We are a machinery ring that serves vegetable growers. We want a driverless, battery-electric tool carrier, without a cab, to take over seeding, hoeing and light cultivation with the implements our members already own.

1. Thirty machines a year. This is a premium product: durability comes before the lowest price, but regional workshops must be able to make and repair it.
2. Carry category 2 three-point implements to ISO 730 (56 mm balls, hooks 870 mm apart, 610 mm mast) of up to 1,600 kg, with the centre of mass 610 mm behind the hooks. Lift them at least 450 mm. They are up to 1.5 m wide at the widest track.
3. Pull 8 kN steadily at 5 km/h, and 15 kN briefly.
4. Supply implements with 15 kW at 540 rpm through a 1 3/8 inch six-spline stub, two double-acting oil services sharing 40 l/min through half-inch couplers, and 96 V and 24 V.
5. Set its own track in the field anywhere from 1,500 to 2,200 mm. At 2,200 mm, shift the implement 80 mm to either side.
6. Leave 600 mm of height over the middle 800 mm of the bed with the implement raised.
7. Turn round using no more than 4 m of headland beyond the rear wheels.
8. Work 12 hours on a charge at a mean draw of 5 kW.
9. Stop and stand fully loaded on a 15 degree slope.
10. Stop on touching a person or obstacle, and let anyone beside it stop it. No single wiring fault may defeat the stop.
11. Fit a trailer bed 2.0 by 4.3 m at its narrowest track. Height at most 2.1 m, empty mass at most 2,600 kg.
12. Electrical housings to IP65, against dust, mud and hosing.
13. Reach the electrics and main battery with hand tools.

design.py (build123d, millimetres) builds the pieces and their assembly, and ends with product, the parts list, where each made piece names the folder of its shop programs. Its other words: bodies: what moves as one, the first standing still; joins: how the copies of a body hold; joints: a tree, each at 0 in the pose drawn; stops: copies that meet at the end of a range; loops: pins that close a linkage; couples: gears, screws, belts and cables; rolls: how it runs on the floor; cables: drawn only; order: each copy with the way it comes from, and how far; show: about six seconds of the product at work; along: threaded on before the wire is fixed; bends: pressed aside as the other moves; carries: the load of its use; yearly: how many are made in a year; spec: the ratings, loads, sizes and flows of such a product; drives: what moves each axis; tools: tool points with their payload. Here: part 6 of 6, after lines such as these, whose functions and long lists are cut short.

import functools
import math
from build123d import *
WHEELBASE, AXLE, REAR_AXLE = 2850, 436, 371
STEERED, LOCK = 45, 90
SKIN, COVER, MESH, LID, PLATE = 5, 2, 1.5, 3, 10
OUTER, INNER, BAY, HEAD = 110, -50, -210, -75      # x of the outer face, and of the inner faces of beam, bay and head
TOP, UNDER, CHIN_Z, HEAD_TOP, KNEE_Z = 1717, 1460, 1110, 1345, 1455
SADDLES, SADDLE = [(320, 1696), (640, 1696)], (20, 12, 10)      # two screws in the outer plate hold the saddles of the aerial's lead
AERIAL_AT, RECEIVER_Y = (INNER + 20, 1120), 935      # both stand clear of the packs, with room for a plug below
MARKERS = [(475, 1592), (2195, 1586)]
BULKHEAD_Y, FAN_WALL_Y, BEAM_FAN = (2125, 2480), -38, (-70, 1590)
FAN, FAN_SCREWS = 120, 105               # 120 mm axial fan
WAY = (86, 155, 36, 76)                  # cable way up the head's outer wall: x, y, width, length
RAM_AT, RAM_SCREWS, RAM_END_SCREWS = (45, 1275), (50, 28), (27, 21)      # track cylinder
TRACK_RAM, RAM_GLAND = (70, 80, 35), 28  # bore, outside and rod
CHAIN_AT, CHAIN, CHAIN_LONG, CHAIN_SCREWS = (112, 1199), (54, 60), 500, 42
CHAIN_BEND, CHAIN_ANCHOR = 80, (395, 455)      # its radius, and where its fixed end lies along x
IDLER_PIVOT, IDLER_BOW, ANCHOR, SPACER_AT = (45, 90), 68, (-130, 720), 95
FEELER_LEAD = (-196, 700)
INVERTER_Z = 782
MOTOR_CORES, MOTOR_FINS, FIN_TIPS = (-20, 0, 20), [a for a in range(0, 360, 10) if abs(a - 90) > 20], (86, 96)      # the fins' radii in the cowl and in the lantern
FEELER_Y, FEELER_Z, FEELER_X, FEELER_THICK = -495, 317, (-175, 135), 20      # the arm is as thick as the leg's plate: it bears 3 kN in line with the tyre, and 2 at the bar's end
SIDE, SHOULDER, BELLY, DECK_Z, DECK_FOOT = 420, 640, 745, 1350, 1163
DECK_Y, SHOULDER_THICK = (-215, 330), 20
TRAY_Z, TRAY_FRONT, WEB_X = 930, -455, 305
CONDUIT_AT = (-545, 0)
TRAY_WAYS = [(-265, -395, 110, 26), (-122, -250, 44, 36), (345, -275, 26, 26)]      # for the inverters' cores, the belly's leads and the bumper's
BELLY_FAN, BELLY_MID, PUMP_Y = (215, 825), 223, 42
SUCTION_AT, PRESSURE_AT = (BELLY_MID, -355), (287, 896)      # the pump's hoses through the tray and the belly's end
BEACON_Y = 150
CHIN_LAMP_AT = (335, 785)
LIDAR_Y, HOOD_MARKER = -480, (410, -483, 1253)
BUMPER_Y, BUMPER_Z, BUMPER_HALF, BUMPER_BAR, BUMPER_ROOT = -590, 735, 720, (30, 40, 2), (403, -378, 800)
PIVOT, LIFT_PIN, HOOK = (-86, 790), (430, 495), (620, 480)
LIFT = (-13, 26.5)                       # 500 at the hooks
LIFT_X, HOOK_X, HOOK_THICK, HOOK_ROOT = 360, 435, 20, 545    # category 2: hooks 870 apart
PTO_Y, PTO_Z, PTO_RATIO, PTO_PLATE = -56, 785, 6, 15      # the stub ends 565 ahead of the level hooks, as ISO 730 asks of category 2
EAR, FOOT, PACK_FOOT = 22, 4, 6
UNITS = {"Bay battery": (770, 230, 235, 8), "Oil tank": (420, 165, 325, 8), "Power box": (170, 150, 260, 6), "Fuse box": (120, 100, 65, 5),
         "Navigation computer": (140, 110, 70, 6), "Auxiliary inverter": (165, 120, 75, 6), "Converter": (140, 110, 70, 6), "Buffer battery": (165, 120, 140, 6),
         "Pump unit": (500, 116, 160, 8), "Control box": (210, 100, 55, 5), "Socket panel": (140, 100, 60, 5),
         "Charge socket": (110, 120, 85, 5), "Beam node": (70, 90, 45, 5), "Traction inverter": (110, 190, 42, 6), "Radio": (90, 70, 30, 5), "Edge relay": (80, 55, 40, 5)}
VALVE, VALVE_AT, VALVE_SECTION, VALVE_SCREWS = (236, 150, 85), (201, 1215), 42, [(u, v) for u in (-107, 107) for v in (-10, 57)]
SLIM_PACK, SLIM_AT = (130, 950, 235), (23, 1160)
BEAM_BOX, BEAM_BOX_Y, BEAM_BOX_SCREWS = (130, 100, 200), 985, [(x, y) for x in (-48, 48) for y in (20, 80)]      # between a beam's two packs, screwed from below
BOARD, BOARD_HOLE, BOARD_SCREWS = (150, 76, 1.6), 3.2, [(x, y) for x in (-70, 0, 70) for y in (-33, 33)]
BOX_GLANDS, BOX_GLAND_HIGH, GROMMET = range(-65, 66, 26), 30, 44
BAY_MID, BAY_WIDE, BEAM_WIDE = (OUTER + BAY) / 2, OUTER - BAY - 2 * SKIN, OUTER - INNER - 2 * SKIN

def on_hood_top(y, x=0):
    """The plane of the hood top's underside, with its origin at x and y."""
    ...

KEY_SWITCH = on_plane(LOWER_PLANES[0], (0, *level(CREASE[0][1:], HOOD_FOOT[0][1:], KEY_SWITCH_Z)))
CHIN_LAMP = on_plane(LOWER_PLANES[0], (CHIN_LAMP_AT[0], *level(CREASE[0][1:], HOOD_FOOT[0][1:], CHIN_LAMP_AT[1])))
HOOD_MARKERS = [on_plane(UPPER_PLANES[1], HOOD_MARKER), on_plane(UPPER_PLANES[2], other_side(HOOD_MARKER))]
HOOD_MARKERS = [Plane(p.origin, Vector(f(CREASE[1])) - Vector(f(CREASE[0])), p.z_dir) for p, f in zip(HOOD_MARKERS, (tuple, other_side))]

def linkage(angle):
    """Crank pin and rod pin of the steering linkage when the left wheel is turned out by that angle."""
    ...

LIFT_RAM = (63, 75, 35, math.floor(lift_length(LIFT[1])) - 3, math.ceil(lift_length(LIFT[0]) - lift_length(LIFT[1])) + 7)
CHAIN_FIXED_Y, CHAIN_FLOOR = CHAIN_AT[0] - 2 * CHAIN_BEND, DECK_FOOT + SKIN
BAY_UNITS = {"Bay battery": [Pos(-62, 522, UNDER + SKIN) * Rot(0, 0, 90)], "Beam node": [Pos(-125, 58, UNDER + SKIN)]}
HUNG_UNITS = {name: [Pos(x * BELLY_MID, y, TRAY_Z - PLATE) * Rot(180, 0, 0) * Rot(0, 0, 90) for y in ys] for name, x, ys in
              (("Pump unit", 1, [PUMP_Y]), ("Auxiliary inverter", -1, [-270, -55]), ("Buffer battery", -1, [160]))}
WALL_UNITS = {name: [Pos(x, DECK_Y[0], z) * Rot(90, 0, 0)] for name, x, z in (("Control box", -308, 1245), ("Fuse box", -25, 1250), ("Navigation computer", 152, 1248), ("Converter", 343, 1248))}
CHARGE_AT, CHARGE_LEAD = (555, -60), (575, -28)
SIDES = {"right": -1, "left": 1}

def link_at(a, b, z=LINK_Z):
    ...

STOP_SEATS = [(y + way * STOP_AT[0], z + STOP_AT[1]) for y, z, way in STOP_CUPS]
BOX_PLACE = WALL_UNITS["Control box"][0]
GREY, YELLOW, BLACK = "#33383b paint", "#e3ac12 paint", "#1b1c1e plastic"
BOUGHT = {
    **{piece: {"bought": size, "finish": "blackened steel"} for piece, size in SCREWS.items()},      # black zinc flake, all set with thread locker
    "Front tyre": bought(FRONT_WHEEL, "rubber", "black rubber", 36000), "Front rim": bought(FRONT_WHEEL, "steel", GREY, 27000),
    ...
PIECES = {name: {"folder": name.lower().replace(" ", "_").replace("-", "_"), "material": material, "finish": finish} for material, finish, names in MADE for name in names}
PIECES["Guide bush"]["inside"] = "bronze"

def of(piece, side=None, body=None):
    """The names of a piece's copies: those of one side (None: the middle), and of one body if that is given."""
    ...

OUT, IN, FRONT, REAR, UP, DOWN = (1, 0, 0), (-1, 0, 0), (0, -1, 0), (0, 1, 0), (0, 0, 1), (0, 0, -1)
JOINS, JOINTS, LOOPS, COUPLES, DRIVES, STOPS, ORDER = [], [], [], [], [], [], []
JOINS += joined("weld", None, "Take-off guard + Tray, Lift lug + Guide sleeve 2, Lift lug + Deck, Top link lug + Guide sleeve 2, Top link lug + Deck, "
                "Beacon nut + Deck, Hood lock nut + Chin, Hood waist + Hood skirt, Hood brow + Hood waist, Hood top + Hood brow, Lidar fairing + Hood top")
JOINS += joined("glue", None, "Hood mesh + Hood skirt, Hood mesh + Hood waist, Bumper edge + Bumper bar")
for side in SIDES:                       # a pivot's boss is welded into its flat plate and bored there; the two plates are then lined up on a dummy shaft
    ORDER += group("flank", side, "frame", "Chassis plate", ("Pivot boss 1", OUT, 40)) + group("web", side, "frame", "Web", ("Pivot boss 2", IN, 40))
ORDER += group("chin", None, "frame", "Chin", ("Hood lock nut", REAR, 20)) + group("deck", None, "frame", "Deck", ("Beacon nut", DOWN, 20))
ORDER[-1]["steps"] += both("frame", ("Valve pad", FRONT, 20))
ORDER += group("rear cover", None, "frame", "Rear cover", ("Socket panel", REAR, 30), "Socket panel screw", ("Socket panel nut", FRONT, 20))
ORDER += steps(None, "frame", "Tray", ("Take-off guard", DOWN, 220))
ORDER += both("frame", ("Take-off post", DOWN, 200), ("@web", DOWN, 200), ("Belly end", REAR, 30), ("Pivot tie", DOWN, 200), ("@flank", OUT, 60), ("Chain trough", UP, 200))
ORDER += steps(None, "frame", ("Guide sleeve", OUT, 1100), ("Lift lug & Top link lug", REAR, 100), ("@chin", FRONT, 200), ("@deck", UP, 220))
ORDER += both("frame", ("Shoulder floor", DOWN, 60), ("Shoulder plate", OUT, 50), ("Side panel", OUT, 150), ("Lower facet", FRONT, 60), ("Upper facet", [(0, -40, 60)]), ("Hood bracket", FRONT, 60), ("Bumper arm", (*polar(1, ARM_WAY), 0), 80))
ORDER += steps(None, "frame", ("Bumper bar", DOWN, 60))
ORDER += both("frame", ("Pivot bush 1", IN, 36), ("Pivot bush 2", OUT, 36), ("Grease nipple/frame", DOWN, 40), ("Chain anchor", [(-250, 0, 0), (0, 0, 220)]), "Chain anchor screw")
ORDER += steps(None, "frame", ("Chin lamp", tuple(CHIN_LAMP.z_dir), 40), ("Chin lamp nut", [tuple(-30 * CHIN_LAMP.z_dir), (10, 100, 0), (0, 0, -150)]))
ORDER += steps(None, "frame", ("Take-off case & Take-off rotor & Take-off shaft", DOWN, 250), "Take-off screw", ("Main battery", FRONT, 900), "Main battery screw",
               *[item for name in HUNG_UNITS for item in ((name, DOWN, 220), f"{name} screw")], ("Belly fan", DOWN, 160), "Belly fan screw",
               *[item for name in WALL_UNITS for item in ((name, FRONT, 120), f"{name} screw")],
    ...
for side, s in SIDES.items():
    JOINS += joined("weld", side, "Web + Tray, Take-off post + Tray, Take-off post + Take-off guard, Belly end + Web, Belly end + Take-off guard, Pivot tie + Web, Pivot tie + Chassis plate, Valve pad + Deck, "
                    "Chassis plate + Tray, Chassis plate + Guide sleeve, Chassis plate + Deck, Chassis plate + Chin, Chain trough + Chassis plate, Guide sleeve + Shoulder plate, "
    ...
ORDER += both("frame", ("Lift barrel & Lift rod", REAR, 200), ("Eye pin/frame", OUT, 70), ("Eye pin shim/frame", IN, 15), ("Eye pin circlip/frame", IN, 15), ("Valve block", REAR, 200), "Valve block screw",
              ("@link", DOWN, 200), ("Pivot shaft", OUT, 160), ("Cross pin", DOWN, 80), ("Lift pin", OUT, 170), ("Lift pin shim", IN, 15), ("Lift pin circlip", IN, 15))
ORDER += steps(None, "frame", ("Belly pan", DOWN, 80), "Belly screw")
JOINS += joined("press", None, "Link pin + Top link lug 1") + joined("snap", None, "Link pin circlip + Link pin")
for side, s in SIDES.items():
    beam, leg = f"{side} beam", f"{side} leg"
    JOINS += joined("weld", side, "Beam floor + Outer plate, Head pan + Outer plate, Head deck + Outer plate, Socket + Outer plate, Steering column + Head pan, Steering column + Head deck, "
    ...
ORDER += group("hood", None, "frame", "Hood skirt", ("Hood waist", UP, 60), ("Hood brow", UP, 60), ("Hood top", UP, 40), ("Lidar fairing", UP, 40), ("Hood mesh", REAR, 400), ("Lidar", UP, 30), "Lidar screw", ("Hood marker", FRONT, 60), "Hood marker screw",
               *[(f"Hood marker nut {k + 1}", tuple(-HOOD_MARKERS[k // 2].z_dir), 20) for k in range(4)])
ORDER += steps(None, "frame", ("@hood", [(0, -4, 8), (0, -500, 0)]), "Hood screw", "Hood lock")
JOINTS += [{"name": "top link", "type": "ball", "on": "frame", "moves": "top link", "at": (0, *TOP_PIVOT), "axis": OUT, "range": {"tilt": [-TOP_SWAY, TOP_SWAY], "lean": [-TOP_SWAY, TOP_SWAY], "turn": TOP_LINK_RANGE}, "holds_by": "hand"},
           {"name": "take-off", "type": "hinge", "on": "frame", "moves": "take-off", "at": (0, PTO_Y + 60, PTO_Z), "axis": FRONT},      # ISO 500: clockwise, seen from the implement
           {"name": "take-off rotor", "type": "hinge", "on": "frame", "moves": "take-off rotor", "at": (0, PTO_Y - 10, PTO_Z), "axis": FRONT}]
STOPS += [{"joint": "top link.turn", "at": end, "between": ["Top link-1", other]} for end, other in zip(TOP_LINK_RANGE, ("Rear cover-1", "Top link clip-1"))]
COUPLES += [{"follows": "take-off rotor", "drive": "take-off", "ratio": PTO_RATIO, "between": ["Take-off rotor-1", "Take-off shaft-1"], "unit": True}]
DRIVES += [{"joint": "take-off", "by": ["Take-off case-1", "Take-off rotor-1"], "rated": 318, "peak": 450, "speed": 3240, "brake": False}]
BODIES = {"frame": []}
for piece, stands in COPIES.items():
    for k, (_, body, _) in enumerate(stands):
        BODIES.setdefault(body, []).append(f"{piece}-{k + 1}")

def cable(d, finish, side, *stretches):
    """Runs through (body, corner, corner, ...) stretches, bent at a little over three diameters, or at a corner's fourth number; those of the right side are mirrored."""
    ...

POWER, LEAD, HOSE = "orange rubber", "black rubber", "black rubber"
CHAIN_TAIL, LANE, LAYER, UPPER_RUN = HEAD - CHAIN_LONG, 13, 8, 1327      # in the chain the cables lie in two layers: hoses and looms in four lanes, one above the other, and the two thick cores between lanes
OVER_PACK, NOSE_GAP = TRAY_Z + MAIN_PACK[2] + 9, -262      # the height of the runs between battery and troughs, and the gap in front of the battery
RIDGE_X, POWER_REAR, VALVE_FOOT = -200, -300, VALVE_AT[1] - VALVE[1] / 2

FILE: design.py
# A lift cylinder's sensor lead and hoses leave the valve block's back at its inner end and sweep out under the couplers, with slack for the barrel's swing
VALVE_BACK, LIFT_PORTS_X, LIFT_PORTS_Z, LIFT_BEND = DECK_Y[1] + VALVE[2], LIFT_X - LIFT_RAM[1] / 2 + 2, VALVE_FOOT + 15, 110
LIFT_LINES = [(5, LEAD, 150, 495, 1135), (15, HOSE, 125, 520, 1095), (15, HOSE, 100, 535, 1065)]      # diameter, finish, x on the block, y and z on the cylinder
BAY_PACK_Y = [BAY_UNITS["Bay battery"][0].position.Y + way * UNITS["Bay battery"][0] / 2 for way in (-1, 1)]
into_box = lambda k: [tuple((BOX_PLACE * Pos(BOX_GLANDS[k], y, z)).position) for y, z in ((-98, BOX_GLAND_HIGH), (-42, BOX_GLAND_HIGH), (-22, FOOT + 8 + BOARD[2]))]      # through a gland to the board
under = lambda name, x, y, z: [(WALL_UNITS[name][0].position.X + x, y, height) for height in (WALL_UNITS[name][0].position.Z - UNITS[name][1] / 2, z)]      # down from a unit on the deck's front wall
on_body = lambda d, finish, *points: cable(d, finish, None, ("frame", *points))


def upper_run(lane, layer):
    """y and z of a cable on its way out to the shoulder."""
    return CHAIN_FIXED_Y - layer * LAYER, UPPER_RUN - lane * LANE


def through_chain(lane, layer, top):
    """Down round a turn in the shoulder, back through the chain's fixed end, round its bend and along it into the head, and up the outer wall to the height top."""
    (y, high), z, r = upper_run(lane, layer), CHAIN_AT[1] + (lane - 1.5) * LANE, CHAIN_BEND + layer * LAYER
    turn, riser = (high - z) / 2, (WAY[0] + 2 + 7.5 * layer, WAY[1] + 12 - 14 * lane)
    return (("frame", *[(CHAIN_ANCHOR[1] + turn, y, height, turn) for height in (high, z)], *[(CHAIN_ANCHOR[0] - r, across, z, r) for across in (y, y + 2 * r)]),
            ("beam", (CHAIN_TAIL, y + 2 * r, z), (HEAD + 30, y + 2 * r, z), (*riser, z), (*riser, top)))


CABLES = []
for side, s in SIDES.items():
    own = lambda *points: [(s * x, y, z) for x, y, z in points]      # places that lie on one side of the body only
    drop = lambda lane, layer, z: [(36 + lane * LANE, upper_run(lane, layer)[0], height) for height in (z, upper_run(lane, layer)[1])]
    core = lambda lane, low: ("frame", *own((RIDGE_X, NOSE_GAP - 7 - 9 * s, low)), *[(36 + lane * LANE, NOSE_GAP - 7 - 9 * s, z) for z in (low, OVER_PACK + 18)], *drop(lane, 1, OVER_PACK + 18))
    rises = lambda x, to, z: ("frame", (x, DECK_Y[1], OVER_PACK), *([(x, 270, OVER_PACK)] if to != x else []), (to, 160, OVER_PACK), (to, 160, z))      # from a valve block, up between trough and sleeve
    barrel = link_at(ANCHOR, linkage(s * STEERED)[1])
    node = lambda x, y: ("beam", (x, y, UNDER + 50), (x, y, 1545))
    gland = into_box(2 + s)
    CABLES += [
        *[cable(17, POWER, side, core(lane, low), *through_chain(lane, 1, z), ("beam", (95.5, 400, z), (76, 600, z), (76, BEAM_BOX_Y, z))) for lane, low, z in ((0.2, 1038 + 12 * s, 1620), (1.65, 1038 - 12 * s, 1645))],
        *[cable(13, POWER, side, ("beam", (62, BEAM_BOX_Y, z - 90), (62, 640, z - 90), (62, 420, z), (62, 110, z), (x, 0, z), (x, 0, 1500)), ("leg", (x, 0, 1425), (x, 0, low), (-130, 0, low - 4), (-186, y, 918), (-196, y, INVERTER_Z + 55)))
          for x, z, low, y in ((8, 1640, 958, -14), (-5.5, 1657, 974, 14))],
        *[cable(13, POWER, side, ("beam", (x, start, 1600), (x, end, 1600))) for x in (-10, 20) for start, end in ((BAY_PACK_Y[1], BEAM_BOX_Y), (BEAM_BOX_Y + BEAM_BOX[1], SLIM_AT[1]))],
        cable(6, LEAD, side, node(-150, 80), ("beam", (-150, BAY_PACK_Y[0], 1545))),
        cable(6, LEAD, side, ("beam", (30, BAY_PACK_Y[1], 1680), (30, SLIM_AT[1], 1680))),
        cable(6, LEAD, side, ("beam", (-90, 98, 1487), (50, 98, 1487), (60, 125, 1487), (60, BEAM_BOX_Y, 1487))),
        cable(8, LEAD, side, ("frame", *own(*gland[::-1], (gland[0][0] + 60, NOSE_GAP, 1125)), (62 - 50 * s, NOSE_GAP, 1125), (62, NOSE_GAP, OVER_PACK), *drop(2, -1, OVER_PACK)), *through_chain(2, -1, 1530), ("beam", (66, 85, 1530), (-40, 85, 1495), (-90, 85, 1495))),
        cable(10, LEAD, side, ("frame", *own(*under("Fuse box", 25 + 28 * s, NOSE_GAP, 1190)[:1]), (62, NOSE_GAP, OVER_PACK), (75, -180, OVER_PACK), *drop(3, -1, OVER_PACK)), *through_chain(3, -1, 1545), ("beam", (66, 62, 1545), (-40, 62, 1495), (-90, 62, 1495))),
        *[cable(13, HOSE, side, rises(226 + 18 * lane, 226 + 18 * lane, UPPER_RUN), ("frame", (226 + 18 * lane, upper_run(lane, -1)[0], UPPER_RUN - 5 * lane)), *through_chain(lane, -1, z), ("beam", (WAY[0] - 6, 420, z)),
                ("steering barrel", tuple((barrel * Pos(x + 15, 135, 0)).position), tuple((barrel * Pos(x, 72, 0)).position))) for lane, z, x in ((0, 1398, 130), (1, 1412, 100))],
        *[cable(d, finish, side, rises(x, to, RAM_AT[1]), ("frame", (to, RAM_AT[0] + TRACK_RAM[1] / 2, RAM_AT[1]))) for d, finish, x, to in ((5, LEAD, 172, 92), (13, HOSE, 190, 108), (13, HOSE, 208, 130))],
        *[cable(d, finish, side, ("frame", (x, VALVE_BACK, LIFT_PORTS_Z), (x, y, LIFT_PORTS_Z, LIFT_BEND), (LIFT_PORTS_X - 40, y, z, LIFT_BEND)), ("lift barrel", (LIFT_PORTS_X, y, z))) for d, finish, x, y, z in LIFT_LINES],
        cable(28, HOSE, side, ("frame", (135, DECK_Y[1], OVER_PACK + 10), (135, 275, OVER_PACK + 10), (15, 130, OVER_PACK + 10), (15, -290, OVER_PACK + 10))),
        cable(8, LEAD, side, ("frame", *own(*under("Fuse box", 25 + 20 * s - 25 * (s < 0), -230, OVER_PACK)), (200, -230, OVER_PACK), (262, -120, OVER_PACK), (262, DECK_Y[1], OVER_PACK))),
        cable(5, LEAD, side, ("frame", *own(*into_box(5)[:0:-1], (*into_box(5)[0][:2], OVER_PACK)), (280, -120, OVER_PACK), (280, DECK_Y[1], OVER_PACK))),
        cable(CHAIN[0], BLACK, side, ("frame", (CHAIN_ANCHOR[0] + 1, CHAIN_FIXED_Y, CHAIN_AT[1]), *[(CHAIN_ANCHOR[0] - CHAIN_BEND, y, CHAIN_AT[1], CHAIN_BEND) for y in (CHAIN_FIXED_Y, CHAIN_AT[0])]), ("beam", (CHAIN_TAIL, *CHAIN_AT))),
        cable(8, LEAD, side, node(-95, 25), ("beam", (-30, 11, 1545), (1, 11, 1510)), ("leg", (1, 11, 1425), (1, 11, 1040), (-6, 7, 996), (-120, 7, 996), (-192, -45, 890), (-196, -45, INVERTER_Z + 55))),
        *[cable(13, POWER, side, ("leg", (-191, y, INVERTER_Z - 55), (-186, y, 670), (-186, y, AXLE + math.sqrt(75 ** 2 - y ** 2)))) for y in MOTOR_CORES],
        cable(6, LEAD, side, ("leg", (-191, 40, INVERTER_Z - 55), (-186, 40, 670), (-186, 40, 575), (-235, 32, 537), (-274, 10, 520), (-274, 0, AXLE + 30))),
        cable(5, LEAD, side, ("leg", (-195, 45, INVERTER_Z + 55), (-195, 45, 862), (-236, 45, 872), (-228, 45, 893))),
        cable(5, LEAD, side, ("beam", (-168, -15, 1580), (-168, -15, 1521), (1, -11, 1521), (1, -11, 1480)),
              ("leg", (1, -11, 1425), (1, -11, 1030), (-6, -6, 996), (-120, -6, 996), (-183, -66, 930), (-187, -103, 890), (FEELER_LEAD[0], -103, FEELER_LEAD[1]), (FEELER_LEAD[0], -165, FEELER_LEAD[1]), (-176, -178, 575), (-176, -180, 460), (-176, -440, FEELER_Z + 22),
               (-195, FEELER_Y, FEELER_Z), (-195, -550, FEELER_Z), (FEELER_X[0], -550, FEELER_Z))),
        cable(5, LEAD, side, ("beam", (-110, 13, 1490), (-110, -23, 1490), (-110, -23, BEAM_FAN[1] - FAN / 2))),
        cable(6, LEAD, side, ("beam", (-152, 30, UNDER + 50), (-152, 30, 1620), (-152, 4.5, 1620))),
        cable(6, LEAD, side, ("beam", (-115, 30, UNDER + 50), (-115, 30, 1680), (82, 40, 1680), (82, 22, 1640), (82, -5.5, 1640))),
        cable(5, LEAD, side, node(-100, 80), ("beam", (60, 100, 1545), (71, 186, 1520), (71, 186, 1318), (69, 60, 1310), (69, STOP_SEATS[0][0] + 11, STOP_SEATS[0][1]))),
        cable(5, LEAD, side, node(-110, 80), ("beam", (55, 110, 1550), (99, 186, 1520), (99, 186, 1357), (74, 110, 1357), (78, 15, 1357), (59, 15, 1357))),
        cable(5, LEAD, side, node(-120, 80), ("beam", (62, 100, 1582), (62, 200, 1582), (97, 280, 1582), (97, 2560, 1582), (68, 2700, 1450), (68, STOP_SEATS[1][0], STOP_SEATS[1][1] + 11))),
        *[cable(4, LEAD, side, node(-130 - 10 * k, 80), ("beam", (62 + 6 * k, 90, 1598), (62 + 6 * k, 200, 1598), (93, 280, 1598), (93, y - 30, z + 6), (93, y, z), (OUTER, y, z))) for k, (y, z) in enumerate(MARKERS)],
        cable(5, LEAD, side, ("beam", (-110, 50, UNDER + 50), (-110, 50, 1706), (-110, RECEIVER_Y - 12, 1706), (-100, RECEIVER_Y, 1660), (BAY_MID, RECEIVER_Y, 1660), (BAY_MID, RECEIVER_Y, TOP - 14))),
        cable(5, LEAD, side, ("beam", (92, -5.5, 1660), (92, 40, 1660), (92.5, 120, SADDLES[0][1]), (92.5, 1040, SADDLES[0][1]), (50, AERIAL_AT[1], 1655), (*AERIAL_AT, 1655), (*AERIAL_AT, TOP - 16)))]
GLANDS_Z, (DC_WAY, LEAD_WAY, BUMPER_WAY) = TRAY_Z - PLATE - UNITS["Auxiliary inverter"][2] - 15, [at[:2] for at in TRAY_WAYS]
gland_of = lambda inverter, k: tuple((HUNG_UNITS["Auxiliary inverter"][inverter] * Pos(-10, 40 - 20 * k, UNITS["Auxiliary inverter"][2] + 15)).position)
to_belly = lambda x, dx, z: [*under("Fuse box", x, NOSE_GAP, 1190), (LEAD_WAY[0] + dx, LEAD_WAY[1] + 7, 1130), (LEAD_WAY[0] + dx, LEAD_WAY[1] + 7, z)]
CABLES += [
    # 96 V: main pack, charging socket, implement socket, converter, the two auxiliary inverters and their motors
    *[on_body(20, POWER, (-20, NOSE_GAP, z), (RIDGE_X, NOSE_GAP, z)) for z in (957, 987)],
    *[on_body(17, POWER, (-CHARGE_LEAD[0], CHARGE_LEAD[1] + y, DECK_FOOT), (-CHARGE_LEAD[0], CHARGE_LEAD[1] + y, 1224), (-455, 45 + y, 1224), (y - 364, 45 + y, OVER_PACK + 1), (y - 364, -120, OVER_PACK + 1), (y - 314, -230, OVER_PACK + 1), (y - 314, POWER_REAR, OVER_PACK + 1)) for y in (-10, 10)],
    *[on_body(11, finish, (x, DECK_Y[1] + LID, 1000), (x, 298, 1000), (x - 120, 298, 1100), (x - 120, 298, 1173), (x - 120, 225, 1173), (x - 120, 160, OVER_PACK), (x - 120, -100, OVER_PACK), *end)
      for finish, x, end in ((POWER, -215, [(-280, -220, OVER_PACK), (-280, POWER_REAR, OVER_PACK)]), (POWER, -200, [(-262, -215, OVER_PACK), (-262, POWER_REAR, OVER_PACK)]), (LEAD, -185, [(-230, -205, OVER_PACK), *under("Fuse box", -50, -235, OVER_PACK)[::-1]]))],
    on_body(10, POWER, *under("Converter", -20, NOSE_GAP, 1118), (-100, NOSE_GAP - 18, 1118), (-180, NOSE_GAP, 1130), (-180, POWER_REAR, 1130)),
    *[on_body(15, POWER, (gland_of(0, k)[0], DC_WAY[1], TRAY_Z), (gland_of(0, k)[0], DC_WAY[1], GLANDS_Z), gland_of(0, k)) for k in (0, 1)],
    *[on_body(15, POWER, (x, DC_WAY[1], TRAY_Z), (x, DC_WAY[1], GLANDS_Z - 40), (gland_of(1, k)[0], -190, GLANDS_Z - 40), (gland_of(1, k)[0], -110, GLANDS_Z), gland_of(1, k)) for k, x in ((0, -297), (1, -280))],
    *[on_body(12, POWER, gland_of(0, k), (gland_of(0, k)[0], -372, z), (BELLY_MID - 55, -372, z), (BELLY_MID - 55, PUMP_Y - 90, z)) for k, z in ((2, 807), (3, 820), (4, 833))],
    *[on_body(15, POWER, gland_of(1, k), (gland_of(1, k)[0], y, GLANDS_Z), (-112, y, PTO_Z + 12)) for k, y in ((2, -150), (3, -130), (4, -110))],
    # 24 V and signals
    on_body(6, LEAD, (-222, DC_WAY[1], TRAY_Z), (-222, DC_WAY[1], 880), (-222, -352.5, 880)),
    on_body(6, LEAD, (-BELLY_MID, -187.5, 880), (-BELLY_MID, -137.5, 880)),
    on_body(6, LEAD, (-102, -115, PTO_Z + 30), (-102, -115, 860), (60 - BELLY_MID, -115, 860)),
    on_body(6, LEAD, (BELLY_MID - 40, -160, 875), (150, -160, 875), (150, -385, 890), (-190, -385, 890), (-190, -352.5, 890)),
    on_body(6, LEAD, (-20, NOSE_GAP - 16, 972), (RIDGE_X, NOSE_GAP - 16, 972)),
    on_body(6, LEAD, (-CHARGE_LEAD[0], CHARGE_LEAD[1] - 23, DECK_FOOT), (-CHARGE_LEAD[0], CHARGE_LEAD[1] - 23, 1224), (-455, 20, 1224), (-389, 20, OVER_PACK), (-389, -120, OVER_PACK), (-345, -250, OVER_PACK), (-325, -270, 1125), (-325, POWER_REAR, 1125)),
    on_body(12, LEAD, *under("Converter", -50, NOSE_GAP - 13, 1135), (110, NOSE_GAP - 22, 1135), (22, NOSE_GAP - 10, 1135), (22, NOSE_GAP - 10, 1200)),
    on_body(12, LEAD, *to_belly(-40, -12, 885)[:1], *to_belly(-40, -12, 885)[2:], (-154, -130, 885), (-154, -40, 885), (-154, 30, 800), (-230, 30, 800), (-230, 77.5, 800)),
    on_body(5, LEAD, *to_belly(-30, 3, 905), (-152, -130, 905), (-152, 270, 905), (-190, 285, 905), (-BELLY_FAN[0], 310, 905), (-BELLY_FAN[0], 310, BELLY_FAN[1] + 56)),
    on_body(4, LEAD, *to_belly(-10, 16, 905), (-100, -365, 905), (CHIN_LAMP_AT[0] - 60, -388, 800), tuple(CHIN_LAMP.offset(-45).origin), tuple(CHIN_LAMP.offset(-28).origin)),
    on_body(5, LEAD, *to_belly(-20, 12, 775), (-110, -362, 775), (-11, *tuple(KEY_SWITCH.offset(-28).origin)[1:])),
    on_body(8, LEAD, (35, NOSE_GAP, 1270), (82, NOSE_GAP, 1270)),
    on_body(6, LEAD, (-85, NOSE_GAP, 1270), (-150, NOSE_GAP, 1270), (-150, -330, 1230), (-200, -330, 1230), (-200, -330, 1190)),
    on_body(6, LEAD, *into_box(0)[::-1], (into_box(0)[0][0], -284, 1140), (-110, -284, 1140), *under("Fuse box", -52, -272, 1165)[::-1]),
    on_body(8, LEAD, *into_box(2)[::-1], (-200, -283, 1135), (120, -283, 1135), *under("Navigation computer", -20, -275, 1135)[:1]),
    on_body(6, LEAD, *into_box(4)[::-1], (into_box(4)[0][0] + 25, -275, 1135), (into_box(4)[0][0] + 25, POWER_REAR, 1135)),
    on_body(6, LEAD, (-60, -280, 1280), (-60, -305, 1280), (-128, -350, 1262), (-128, -420, 1240), (-128, -480, 1065), (-90, -480, 1065)),
    on_body(6, LEAD, (152, -285, 1285), (152, -310, 1285), (0, -420, 1270), tuple((on_hood_top(LIDAR_Y).location * Pos(0, 20, -30)).position), tuple((on_hood_top(LIDAR_Y).location * Pos(0, 20, COVER)).position)),
    on_body(5, LEAD, *under("Fuse box", 25, -240, 1175), (0, BEACON_Y, 1175), (0, BEACON_Y, DECK_Z - 16)),
    *[on_body(4, LEAD, (-20 * k, -280, 1285), (-20 * k, -330, 1285), (math.copysign(330, p.origin.X), -430, 1275), tuple(p.offset(-40).origin), tuple(p.offset(COVER).origin)) for k, p in enumerate(HOOD_MARKERS)],
    on_body(5, LEAD, *under("Navigation computer", 50, -270, 1100), (*BUMPER_WAY, 1020), (*BUMPER_WAY, 885), (385, -275, 885), (385, -345, 850), (385, -345, 735), (640, BUMPER_Y + 22, 700), (640, BUMPER_Y - 30, 700), (640, BUMPER_Y - 30, BUMPER_Z - 19)),
    # oil: suction, pressure to the left block, and on to the right one
    on_body(42, HOSE, (*SUCTION_AT, TRAY_Z), (*SUCTION_AT, 855)),
    on_body(24, HOSE, (PRESSURE_AT[0], PUMP_Y - 185, PRESSURE_AT[1]), (PRESSURE_AT[0], 395, PRESSURE_AT[1]), (150, 385, 1040), (150, 385, VALVE_FOOT)),
    on_body(24, HOSE, *[(x, y, OVER_PACK + 4) for x, y in ((100, DECK_Y[1]), (100, 245), (-100, 245), (-100, DECK_Y[1]))]),
    cable(46, "#d8d8d6 plastic", "right", ("beam", (-45, -122, 1500), (-190, -122, 1412), (-400, -30, 1425)), ("frame", (70 - CONDUIT_AT[0], -5, 1398), (-CONDUIT_AT[0], CONDUIT_AT[1], DECK_Z - 4))),      # an empty conduit, for the leads of an implement's sensors
]


def lifted(angle):
    return {f"{side} lift": angle for side in SIDES}


def driven(run):
    return {"roll": run, **{f"{side} drive": math.degrees(run / AXLE) for side in SIDES}}


product = {
    "name": "Autonomous electric tool carrier",
    "yearly": 30,
    "pieces": {**PIECES, **BOUGHT},
    "bodies": BODIES, "joins": JOINS, "joints": JOINTS, "loops": LOOPS, "couples": COUPLES, "stops": STOPS, "drives": DRIVES,
    "tools": [{"on": f"Hook-{k + 1}", "at": (s * HOOK_X, *HOOK), "payload_kg": 800} for k, s in enumerate(SIDES.values())],
    "carries": [{"on": ["Hook-1", "Hook-2"], "newtons": 15700}],
    "bends": [["Top link clip-1", "Top link-1"]],
    "cables": CABLES,
    "order": ORDER,
    "rolls": {"along": FRONT, "wheels": [[f"{side} rear wheel", *of("Rear tyre", side)] for side in SIDES]},
    "show": [{"move": {**lifted(LIFT[1]), "left steering": -STEERED, "right steering": -STEERED}, "seconds": 1.5},
             {"move": {"left track": -250, "right track": -250, **driven(2000)}, "seconds": 1.5},
             {"move": {**lifted(LIFT[0]), "left track": -150, "right track": -350, **driven(4000), "take-off": 1080}, "seconds": 2},
             {"move": {**lifted(LIFT[1]), "left steering": LOCK - STEERED, "right steering": LOCK - STEERED, "take-off": 1800}, "seconds": 1.5}],
    "spec": {"grams": 2300000, "size": [None, None, 1900], "volts": 96, "ip": 65, "run_hours": 12},      # 70 kWh at a mean 5.8 kW; the IP number is an estimate, for the electrics' own housings in the vented bays
}
